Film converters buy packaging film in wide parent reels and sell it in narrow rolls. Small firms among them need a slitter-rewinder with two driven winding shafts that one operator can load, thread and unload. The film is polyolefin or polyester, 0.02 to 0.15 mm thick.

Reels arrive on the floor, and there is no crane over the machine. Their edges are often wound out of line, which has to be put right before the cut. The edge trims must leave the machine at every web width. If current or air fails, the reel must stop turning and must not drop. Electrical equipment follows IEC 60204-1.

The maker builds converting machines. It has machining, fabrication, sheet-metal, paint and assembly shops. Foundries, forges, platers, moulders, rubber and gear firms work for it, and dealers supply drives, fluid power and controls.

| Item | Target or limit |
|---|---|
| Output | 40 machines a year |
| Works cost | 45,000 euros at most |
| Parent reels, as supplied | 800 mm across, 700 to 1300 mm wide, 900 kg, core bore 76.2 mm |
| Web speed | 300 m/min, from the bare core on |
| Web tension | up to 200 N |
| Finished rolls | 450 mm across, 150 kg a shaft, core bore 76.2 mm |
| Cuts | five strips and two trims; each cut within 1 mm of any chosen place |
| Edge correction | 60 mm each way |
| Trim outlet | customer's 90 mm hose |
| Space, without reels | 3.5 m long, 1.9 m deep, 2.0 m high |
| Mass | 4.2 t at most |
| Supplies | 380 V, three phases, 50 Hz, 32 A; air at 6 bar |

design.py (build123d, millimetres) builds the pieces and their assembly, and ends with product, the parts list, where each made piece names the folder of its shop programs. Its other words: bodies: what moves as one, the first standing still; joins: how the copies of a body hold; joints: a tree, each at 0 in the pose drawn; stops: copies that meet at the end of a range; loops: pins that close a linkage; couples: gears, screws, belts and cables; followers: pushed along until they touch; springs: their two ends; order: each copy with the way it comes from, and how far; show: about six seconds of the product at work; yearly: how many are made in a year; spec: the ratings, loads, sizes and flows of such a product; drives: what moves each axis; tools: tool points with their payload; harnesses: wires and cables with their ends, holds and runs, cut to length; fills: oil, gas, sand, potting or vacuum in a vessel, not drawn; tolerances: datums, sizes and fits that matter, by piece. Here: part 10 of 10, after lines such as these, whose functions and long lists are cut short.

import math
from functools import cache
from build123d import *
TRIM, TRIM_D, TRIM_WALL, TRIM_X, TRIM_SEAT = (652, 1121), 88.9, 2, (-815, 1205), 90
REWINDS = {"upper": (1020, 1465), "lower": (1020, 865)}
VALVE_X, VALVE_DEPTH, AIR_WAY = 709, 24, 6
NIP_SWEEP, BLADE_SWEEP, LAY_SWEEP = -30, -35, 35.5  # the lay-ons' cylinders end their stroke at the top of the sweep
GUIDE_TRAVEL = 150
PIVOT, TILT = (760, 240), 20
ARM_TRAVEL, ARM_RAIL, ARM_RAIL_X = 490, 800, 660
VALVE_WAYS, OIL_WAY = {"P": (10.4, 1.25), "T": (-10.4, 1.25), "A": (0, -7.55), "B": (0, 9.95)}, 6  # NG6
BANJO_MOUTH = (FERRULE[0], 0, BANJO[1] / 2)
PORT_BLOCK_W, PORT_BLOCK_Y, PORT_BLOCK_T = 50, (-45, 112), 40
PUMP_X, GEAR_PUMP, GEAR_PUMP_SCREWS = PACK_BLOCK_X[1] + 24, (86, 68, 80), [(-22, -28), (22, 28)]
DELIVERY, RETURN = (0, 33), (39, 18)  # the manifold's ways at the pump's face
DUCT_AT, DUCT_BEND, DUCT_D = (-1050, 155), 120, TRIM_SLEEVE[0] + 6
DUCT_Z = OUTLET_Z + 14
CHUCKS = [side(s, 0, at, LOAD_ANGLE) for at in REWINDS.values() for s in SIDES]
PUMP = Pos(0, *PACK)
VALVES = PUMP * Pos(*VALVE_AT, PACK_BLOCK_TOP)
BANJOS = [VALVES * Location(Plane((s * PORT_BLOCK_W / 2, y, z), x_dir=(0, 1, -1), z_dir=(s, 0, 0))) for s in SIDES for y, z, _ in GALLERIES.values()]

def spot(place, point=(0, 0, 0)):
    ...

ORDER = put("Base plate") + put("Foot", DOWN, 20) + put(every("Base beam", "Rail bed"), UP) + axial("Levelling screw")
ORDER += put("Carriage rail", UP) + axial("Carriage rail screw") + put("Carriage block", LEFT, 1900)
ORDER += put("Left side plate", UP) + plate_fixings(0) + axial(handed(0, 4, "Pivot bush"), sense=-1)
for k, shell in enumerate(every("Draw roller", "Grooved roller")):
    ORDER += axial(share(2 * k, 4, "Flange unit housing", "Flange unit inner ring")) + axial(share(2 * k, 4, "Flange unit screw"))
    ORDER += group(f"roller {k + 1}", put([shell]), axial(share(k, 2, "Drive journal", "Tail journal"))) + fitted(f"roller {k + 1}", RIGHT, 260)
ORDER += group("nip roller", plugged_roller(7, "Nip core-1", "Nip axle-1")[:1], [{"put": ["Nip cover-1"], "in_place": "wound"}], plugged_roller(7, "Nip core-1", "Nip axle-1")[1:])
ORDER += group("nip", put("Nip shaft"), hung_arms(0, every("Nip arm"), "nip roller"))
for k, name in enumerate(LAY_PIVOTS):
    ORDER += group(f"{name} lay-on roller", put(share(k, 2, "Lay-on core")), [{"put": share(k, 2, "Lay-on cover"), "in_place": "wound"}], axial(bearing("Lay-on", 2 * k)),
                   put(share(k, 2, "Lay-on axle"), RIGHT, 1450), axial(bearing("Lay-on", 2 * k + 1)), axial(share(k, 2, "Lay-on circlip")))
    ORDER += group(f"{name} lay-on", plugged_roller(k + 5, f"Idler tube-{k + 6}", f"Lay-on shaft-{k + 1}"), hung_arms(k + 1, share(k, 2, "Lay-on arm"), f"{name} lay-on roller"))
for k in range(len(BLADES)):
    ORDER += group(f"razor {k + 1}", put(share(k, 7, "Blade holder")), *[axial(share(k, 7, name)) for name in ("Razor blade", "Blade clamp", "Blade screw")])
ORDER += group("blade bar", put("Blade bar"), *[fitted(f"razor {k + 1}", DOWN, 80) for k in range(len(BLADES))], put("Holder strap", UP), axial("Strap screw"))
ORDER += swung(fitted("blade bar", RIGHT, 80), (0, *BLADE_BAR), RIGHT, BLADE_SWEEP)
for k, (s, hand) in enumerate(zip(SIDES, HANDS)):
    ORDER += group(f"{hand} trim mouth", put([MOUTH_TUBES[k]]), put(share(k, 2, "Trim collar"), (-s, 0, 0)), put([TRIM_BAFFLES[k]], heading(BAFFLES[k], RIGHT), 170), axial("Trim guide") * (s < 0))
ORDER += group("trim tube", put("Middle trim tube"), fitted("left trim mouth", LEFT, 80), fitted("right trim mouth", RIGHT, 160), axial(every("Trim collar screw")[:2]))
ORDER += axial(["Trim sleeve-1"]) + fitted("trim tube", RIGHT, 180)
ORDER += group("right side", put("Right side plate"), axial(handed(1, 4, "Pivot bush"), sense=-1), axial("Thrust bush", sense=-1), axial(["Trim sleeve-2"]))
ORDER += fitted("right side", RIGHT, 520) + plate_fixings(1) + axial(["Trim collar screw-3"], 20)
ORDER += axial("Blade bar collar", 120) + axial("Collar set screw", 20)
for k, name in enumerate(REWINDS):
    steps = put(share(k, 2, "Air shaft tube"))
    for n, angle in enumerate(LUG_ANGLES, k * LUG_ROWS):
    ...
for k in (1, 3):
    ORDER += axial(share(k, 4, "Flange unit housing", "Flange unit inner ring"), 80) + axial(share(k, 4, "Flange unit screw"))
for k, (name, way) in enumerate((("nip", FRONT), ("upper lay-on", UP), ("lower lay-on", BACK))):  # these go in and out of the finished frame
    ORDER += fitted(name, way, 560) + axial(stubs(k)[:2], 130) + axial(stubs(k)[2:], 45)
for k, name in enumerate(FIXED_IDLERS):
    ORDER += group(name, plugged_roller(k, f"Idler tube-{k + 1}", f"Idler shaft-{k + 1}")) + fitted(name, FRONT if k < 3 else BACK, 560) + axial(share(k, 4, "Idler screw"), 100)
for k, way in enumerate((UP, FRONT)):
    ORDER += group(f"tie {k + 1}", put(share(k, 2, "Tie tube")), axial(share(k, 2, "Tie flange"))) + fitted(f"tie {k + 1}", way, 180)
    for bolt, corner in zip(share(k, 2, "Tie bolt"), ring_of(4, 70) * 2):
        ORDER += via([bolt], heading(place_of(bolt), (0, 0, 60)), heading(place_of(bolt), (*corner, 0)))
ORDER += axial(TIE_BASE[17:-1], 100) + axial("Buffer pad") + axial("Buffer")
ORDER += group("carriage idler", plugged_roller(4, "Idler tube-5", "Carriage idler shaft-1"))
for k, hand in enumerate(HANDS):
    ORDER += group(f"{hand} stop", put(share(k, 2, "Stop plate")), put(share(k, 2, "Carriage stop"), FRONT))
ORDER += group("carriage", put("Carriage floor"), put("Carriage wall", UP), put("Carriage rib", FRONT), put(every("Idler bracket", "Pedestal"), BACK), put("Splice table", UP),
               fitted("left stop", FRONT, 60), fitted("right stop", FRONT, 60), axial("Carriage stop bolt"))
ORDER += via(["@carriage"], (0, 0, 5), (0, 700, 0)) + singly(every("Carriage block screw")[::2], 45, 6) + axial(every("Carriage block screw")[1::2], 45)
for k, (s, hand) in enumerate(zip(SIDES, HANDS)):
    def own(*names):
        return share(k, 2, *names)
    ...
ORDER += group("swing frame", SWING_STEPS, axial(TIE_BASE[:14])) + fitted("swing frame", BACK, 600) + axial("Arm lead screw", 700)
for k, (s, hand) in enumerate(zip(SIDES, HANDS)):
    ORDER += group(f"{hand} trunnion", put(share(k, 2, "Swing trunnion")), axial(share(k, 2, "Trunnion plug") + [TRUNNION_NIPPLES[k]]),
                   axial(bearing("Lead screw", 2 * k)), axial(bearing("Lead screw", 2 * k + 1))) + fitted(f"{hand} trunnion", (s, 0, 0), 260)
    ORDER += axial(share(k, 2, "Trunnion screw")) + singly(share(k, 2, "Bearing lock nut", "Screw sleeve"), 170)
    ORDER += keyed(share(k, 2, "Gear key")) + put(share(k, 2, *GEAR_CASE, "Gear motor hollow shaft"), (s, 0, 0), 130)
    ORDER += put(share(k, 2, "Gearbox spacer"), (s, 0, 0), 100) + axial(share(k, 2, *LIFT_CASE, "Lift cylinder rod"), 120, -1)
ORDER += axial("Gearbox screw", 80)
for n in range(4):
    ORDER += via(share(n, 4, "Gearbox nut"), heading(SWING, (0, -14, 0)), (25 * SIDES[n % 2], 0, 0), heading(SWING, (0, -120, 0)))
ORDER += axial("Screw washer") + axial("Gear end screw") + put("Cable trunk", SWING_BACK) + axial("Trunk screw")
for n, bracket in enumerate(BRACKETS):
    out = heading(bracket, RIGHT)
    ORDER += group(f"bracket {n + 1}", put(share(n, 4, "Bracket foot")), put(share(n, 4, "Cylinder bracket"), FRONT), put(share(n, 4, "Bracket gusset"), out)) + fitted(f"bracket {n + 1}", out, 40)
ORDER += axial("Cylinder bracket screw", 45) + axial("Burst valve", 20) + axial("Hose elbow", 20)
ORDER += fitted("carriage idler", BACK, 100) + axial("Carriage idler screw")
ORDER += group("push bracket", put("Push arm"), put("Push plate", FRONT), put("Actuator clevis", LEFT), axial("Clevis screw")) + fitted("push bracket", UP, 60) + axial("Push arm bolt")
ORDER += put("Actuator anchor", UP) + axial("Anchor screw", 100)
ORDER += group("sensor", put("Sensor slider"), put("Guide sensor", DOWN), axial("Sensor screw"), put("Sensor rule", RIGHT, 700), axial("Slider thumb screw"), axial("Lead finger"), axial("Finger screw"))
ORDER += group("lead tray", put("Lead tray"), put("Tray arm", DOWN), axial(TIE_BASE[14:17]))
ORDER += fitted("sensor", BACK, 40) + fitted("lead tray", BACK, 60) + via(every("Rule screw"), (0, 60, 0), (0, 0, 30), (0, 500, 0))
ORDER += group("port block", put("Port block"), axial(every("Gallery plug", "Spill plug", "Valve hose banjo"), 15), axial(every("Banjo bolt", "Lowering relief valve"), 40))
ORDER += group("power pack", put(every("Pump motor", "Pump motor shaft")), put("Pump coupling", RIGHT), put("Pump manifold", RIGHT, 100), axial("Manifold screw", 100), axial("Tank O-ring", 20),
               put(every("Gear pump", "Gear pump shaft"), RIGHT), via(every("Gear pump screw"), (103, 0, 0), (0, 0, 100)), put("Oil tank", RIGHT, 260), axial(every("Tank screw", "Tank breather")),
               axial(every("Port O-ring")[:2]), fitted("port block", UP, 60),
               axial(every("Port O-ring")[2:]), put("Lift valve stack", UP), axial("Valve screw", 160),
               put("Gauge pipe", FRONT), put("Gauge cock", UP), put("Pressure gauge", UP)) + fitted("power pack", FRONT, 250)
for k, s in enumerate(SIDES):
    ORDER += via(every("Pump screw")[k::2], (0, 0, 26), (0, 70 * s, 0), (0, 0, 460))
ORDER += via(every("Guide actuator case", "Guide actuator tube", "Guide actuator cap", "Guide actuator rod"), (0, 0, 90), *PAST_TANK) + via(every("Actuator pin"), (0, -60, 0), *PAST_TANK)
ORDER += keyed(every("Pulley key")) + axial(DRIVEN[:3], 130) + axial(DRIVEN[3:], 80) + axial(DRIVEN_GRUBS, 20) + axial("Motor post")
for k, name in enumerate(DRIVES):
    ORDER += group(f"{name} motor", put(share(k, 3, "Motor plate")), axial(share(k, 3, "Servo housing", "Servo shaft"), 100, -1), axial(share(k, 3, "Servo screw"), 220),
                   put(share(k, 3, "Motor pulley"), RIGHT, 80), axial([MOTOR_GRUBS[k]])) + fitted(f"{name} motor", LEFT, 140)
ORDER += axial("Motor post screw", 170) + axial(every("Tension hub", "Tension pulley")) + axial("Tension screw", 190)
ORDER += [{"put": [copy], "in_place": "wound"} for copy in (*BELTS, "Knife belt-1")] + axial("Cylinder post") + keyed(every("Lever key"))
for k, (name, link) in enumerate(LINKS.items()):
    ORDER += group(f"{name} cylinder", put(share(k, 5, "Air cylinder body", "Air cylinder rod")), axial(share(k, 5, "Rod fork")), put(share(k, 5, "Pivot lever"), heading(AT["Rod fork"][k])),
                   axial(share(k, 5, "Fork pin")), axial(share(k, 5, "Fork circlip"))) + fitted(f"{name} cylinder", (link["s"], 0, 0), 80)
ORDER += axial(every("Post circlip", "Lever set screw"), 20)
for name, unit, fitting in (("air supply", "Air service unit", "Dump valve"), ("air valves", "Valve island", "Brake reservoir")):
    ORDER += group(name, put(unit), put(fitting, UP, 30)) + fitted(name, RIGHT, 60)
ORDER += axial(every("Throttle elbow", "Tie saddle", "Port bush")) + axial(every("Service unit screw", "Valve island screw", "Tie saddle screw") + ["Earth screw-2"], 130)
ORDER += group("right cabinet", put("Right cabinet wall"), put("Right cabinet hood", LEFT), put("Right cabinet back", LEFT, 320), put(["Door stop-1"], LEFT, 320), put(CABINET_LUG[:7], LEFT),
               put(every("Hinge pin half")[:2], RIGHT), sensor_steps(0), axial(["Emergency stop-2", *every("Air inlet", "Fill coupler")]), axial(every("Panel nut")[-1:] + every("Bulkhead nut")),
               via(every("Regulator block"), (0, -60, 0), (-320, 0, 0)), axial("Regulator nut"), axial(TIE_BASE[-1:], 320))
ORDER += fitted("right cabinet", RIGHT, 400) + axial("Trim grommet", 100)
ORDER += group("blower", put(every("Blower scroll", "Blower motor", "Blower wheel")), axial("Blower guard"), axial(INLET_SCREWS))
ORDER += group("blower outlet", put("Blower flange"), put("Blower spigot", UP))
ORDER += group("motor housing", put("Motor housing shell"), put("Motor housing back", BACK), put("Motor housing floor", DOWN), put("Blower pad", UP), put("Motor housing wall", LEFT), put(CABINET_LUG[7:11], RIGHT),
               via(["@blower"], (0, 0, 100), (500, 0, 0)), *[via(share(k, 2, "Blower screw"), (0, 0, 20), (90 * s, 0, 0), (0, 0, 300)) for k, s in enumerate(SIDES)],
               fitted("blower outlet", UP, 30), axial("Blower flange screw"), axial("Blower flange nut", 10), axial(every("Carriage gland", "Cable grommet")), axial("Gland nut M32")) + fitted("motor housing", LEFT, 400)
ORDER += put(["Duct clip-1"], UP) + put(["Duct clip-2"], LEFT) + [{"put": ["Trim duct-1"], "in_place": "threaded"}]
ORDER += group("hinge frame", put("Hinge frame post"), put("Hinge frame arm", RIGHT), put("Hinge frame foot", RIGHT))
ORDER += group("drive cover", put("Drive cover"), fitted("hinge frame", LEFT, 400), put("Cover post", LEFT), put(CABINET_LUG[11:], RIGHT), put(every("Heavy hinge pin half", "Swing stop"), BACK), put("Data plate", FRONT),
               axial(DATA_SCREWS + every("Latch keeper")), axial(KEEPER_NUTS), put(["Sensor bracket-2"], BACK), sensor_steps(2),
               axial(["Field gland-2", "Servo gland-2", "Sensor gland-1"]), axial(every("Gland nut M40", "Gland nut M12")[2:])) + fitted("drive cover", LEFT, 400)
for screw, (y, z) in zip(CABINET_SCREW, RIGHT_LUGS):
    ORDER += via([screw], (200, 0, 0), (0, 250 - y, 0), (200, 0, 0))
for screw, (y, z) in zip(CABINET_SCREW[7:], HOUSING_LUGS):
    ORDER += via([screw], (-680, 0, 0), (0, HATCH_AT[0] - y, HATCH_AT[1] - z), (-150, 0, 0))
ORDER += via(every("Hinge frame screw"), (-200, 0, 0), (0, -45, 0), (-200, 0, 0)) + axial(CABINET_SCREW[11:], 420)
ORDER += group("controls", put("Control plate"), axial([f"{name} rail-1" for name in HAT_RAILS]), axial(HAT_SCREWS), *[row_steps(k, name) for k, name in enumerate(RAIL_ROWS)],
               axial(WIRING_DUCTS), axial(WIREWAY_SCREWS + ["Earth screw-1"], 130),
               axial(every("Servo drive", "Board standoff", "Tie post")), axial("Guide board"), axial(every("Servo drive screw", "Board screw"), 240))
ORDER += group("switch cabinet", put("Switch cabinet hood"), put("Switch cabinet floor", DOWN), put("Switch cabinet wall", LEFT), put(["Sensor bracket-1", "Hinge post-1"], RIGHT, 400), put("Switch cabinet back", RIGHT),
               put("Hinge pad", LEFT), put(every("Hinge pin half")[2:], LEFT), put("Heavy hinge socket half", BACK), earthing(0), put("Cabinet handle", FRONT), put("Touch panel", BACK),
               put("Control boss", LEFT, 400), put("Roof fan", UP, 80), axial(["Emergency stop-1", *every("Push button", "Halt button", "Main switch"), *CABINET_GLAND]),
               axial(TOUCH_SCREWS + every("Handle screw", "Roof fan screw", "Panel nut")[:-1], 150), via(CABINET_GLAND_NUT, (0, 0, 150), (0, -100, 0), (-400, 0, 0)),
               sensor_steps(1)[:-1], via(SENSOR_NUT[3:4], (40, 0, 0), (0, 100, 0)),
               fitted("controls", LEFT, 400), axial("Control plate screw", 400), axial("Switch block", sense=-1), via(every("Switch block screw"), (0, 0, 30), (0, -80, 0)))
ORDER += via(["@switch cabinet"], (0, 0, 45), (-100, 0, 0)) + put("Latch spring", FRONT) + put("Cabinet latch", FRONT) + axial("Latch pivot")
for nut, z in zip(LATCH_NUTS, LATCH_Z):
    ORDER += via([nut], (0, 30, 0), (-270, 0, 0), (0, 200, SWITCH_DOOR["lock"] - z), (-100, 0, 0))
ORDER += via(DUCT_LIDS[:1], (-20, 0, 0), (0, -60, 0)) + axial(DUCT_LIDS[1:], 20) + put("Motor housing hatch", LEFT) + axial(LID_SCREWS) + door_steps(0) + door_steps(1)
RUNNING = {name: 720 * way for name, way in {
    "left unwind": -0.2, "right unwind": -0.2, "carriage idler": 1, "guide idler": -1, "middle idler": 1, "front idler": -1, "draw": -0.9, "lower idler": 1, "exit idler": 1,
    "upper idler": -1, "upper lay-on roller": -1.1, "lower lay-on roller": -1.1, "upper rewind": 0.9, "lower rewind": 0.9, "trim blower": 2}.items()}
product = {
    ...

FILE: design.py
    "order": ORDER,
    "show": [
        {"move": {"roll lift": -TILT, "nip": NIP_SWEEP, "blade bar": BLADE_SWEEP, "upper lay-on": LAY_SWEEP, "lower lay-on": LAY_SWEEP}, "seconds": 1.2},
        {"move": {"left arm": 260, "right arm": 260, "web guide": GUIDE_TRAVEL / 2}, "seconds": 1.2},
        {"move": {"roll lift": 0, "nip": 0, "blade bar": 0, "upper lay-on": 0, "lower lay-on": 0}, "seconds": 1.2},
        {"move": {**RUNNING, "upper lay-on": 20, "lower lay-on": 20, "web guide": 100}, "seconds": 3.5, "steady": True},
    ],
    "spec": {
        "size": [2980, 1695, 1672], "grams": 3500000, "volts": 380, "watts": 16000,
        "mates": [
            ["Motor plate-1", "servo 180 input"], ["Rail bed-1", "rail bed 30"], ["Carriage floor-1", "flange block 30 table"], ["Right side plate-1", "UCF 207 frame"],
            ["Chuck housing-1", "housing seat 6008"], ["Unwind housing-1", "housing seat 6210"], ["Drive spindle-1", "keyed shaft 35"], ["Switch cabinet hood-1", "22 hole"],
        ],
        "work": [
            {"drive": "web guide", "by": "motor", "out": "web guide", "travel": GUIDE_TRAVEL, "newtons": 1000, "rated": 3000},
            {"drive": "left arm", "by": "motor", "out": "left arm", "travel": ARM_TRAVEL, "newtons": 3000, "rated": 6000},
        ],
        "flows": [
            {"of": "mineral oil", "bar": 70, "in": spot(VALVES, (*VALVE_WAYS["A"], PORT_BLOCK_T + 5)), "out": spot(BANJOS[0] * Pos(-5, 0), BANJO_MOUTH), "bore": 5},
            {"of": "mineral oil", "bar": 70, "in": spot(PUMP, (PUMP_X + 5, *DELIVERY)), "out": spot(VALVES, (*VALVE_WAYS["P"], PORT_BLOCK_T + 5)), "bore": 5},
            {"of": "air", "bar": 6, "in": spot(CHUCKS[0], (-16, 0, VALVE_X)), "out": (0, *REWINDS["upper"]), "bore": 4},
            {"of": "air", "bar": 0.034, "in": (*DUCT_AT, DUCT_Z + 10), "out": (TRIM_X[1] - 10, *TRIM), "bore": 30},
        ],
        "loads": [{"on": "Core chuck-1", "newtons": 4900}, {"on": "Air shaft tube-1", "newtons": 1720}, {"in": "Lift cylinder barrel-1", "bar": 70}, {"in": "Air shaft tube-1", "bar": 6}],
    },
}
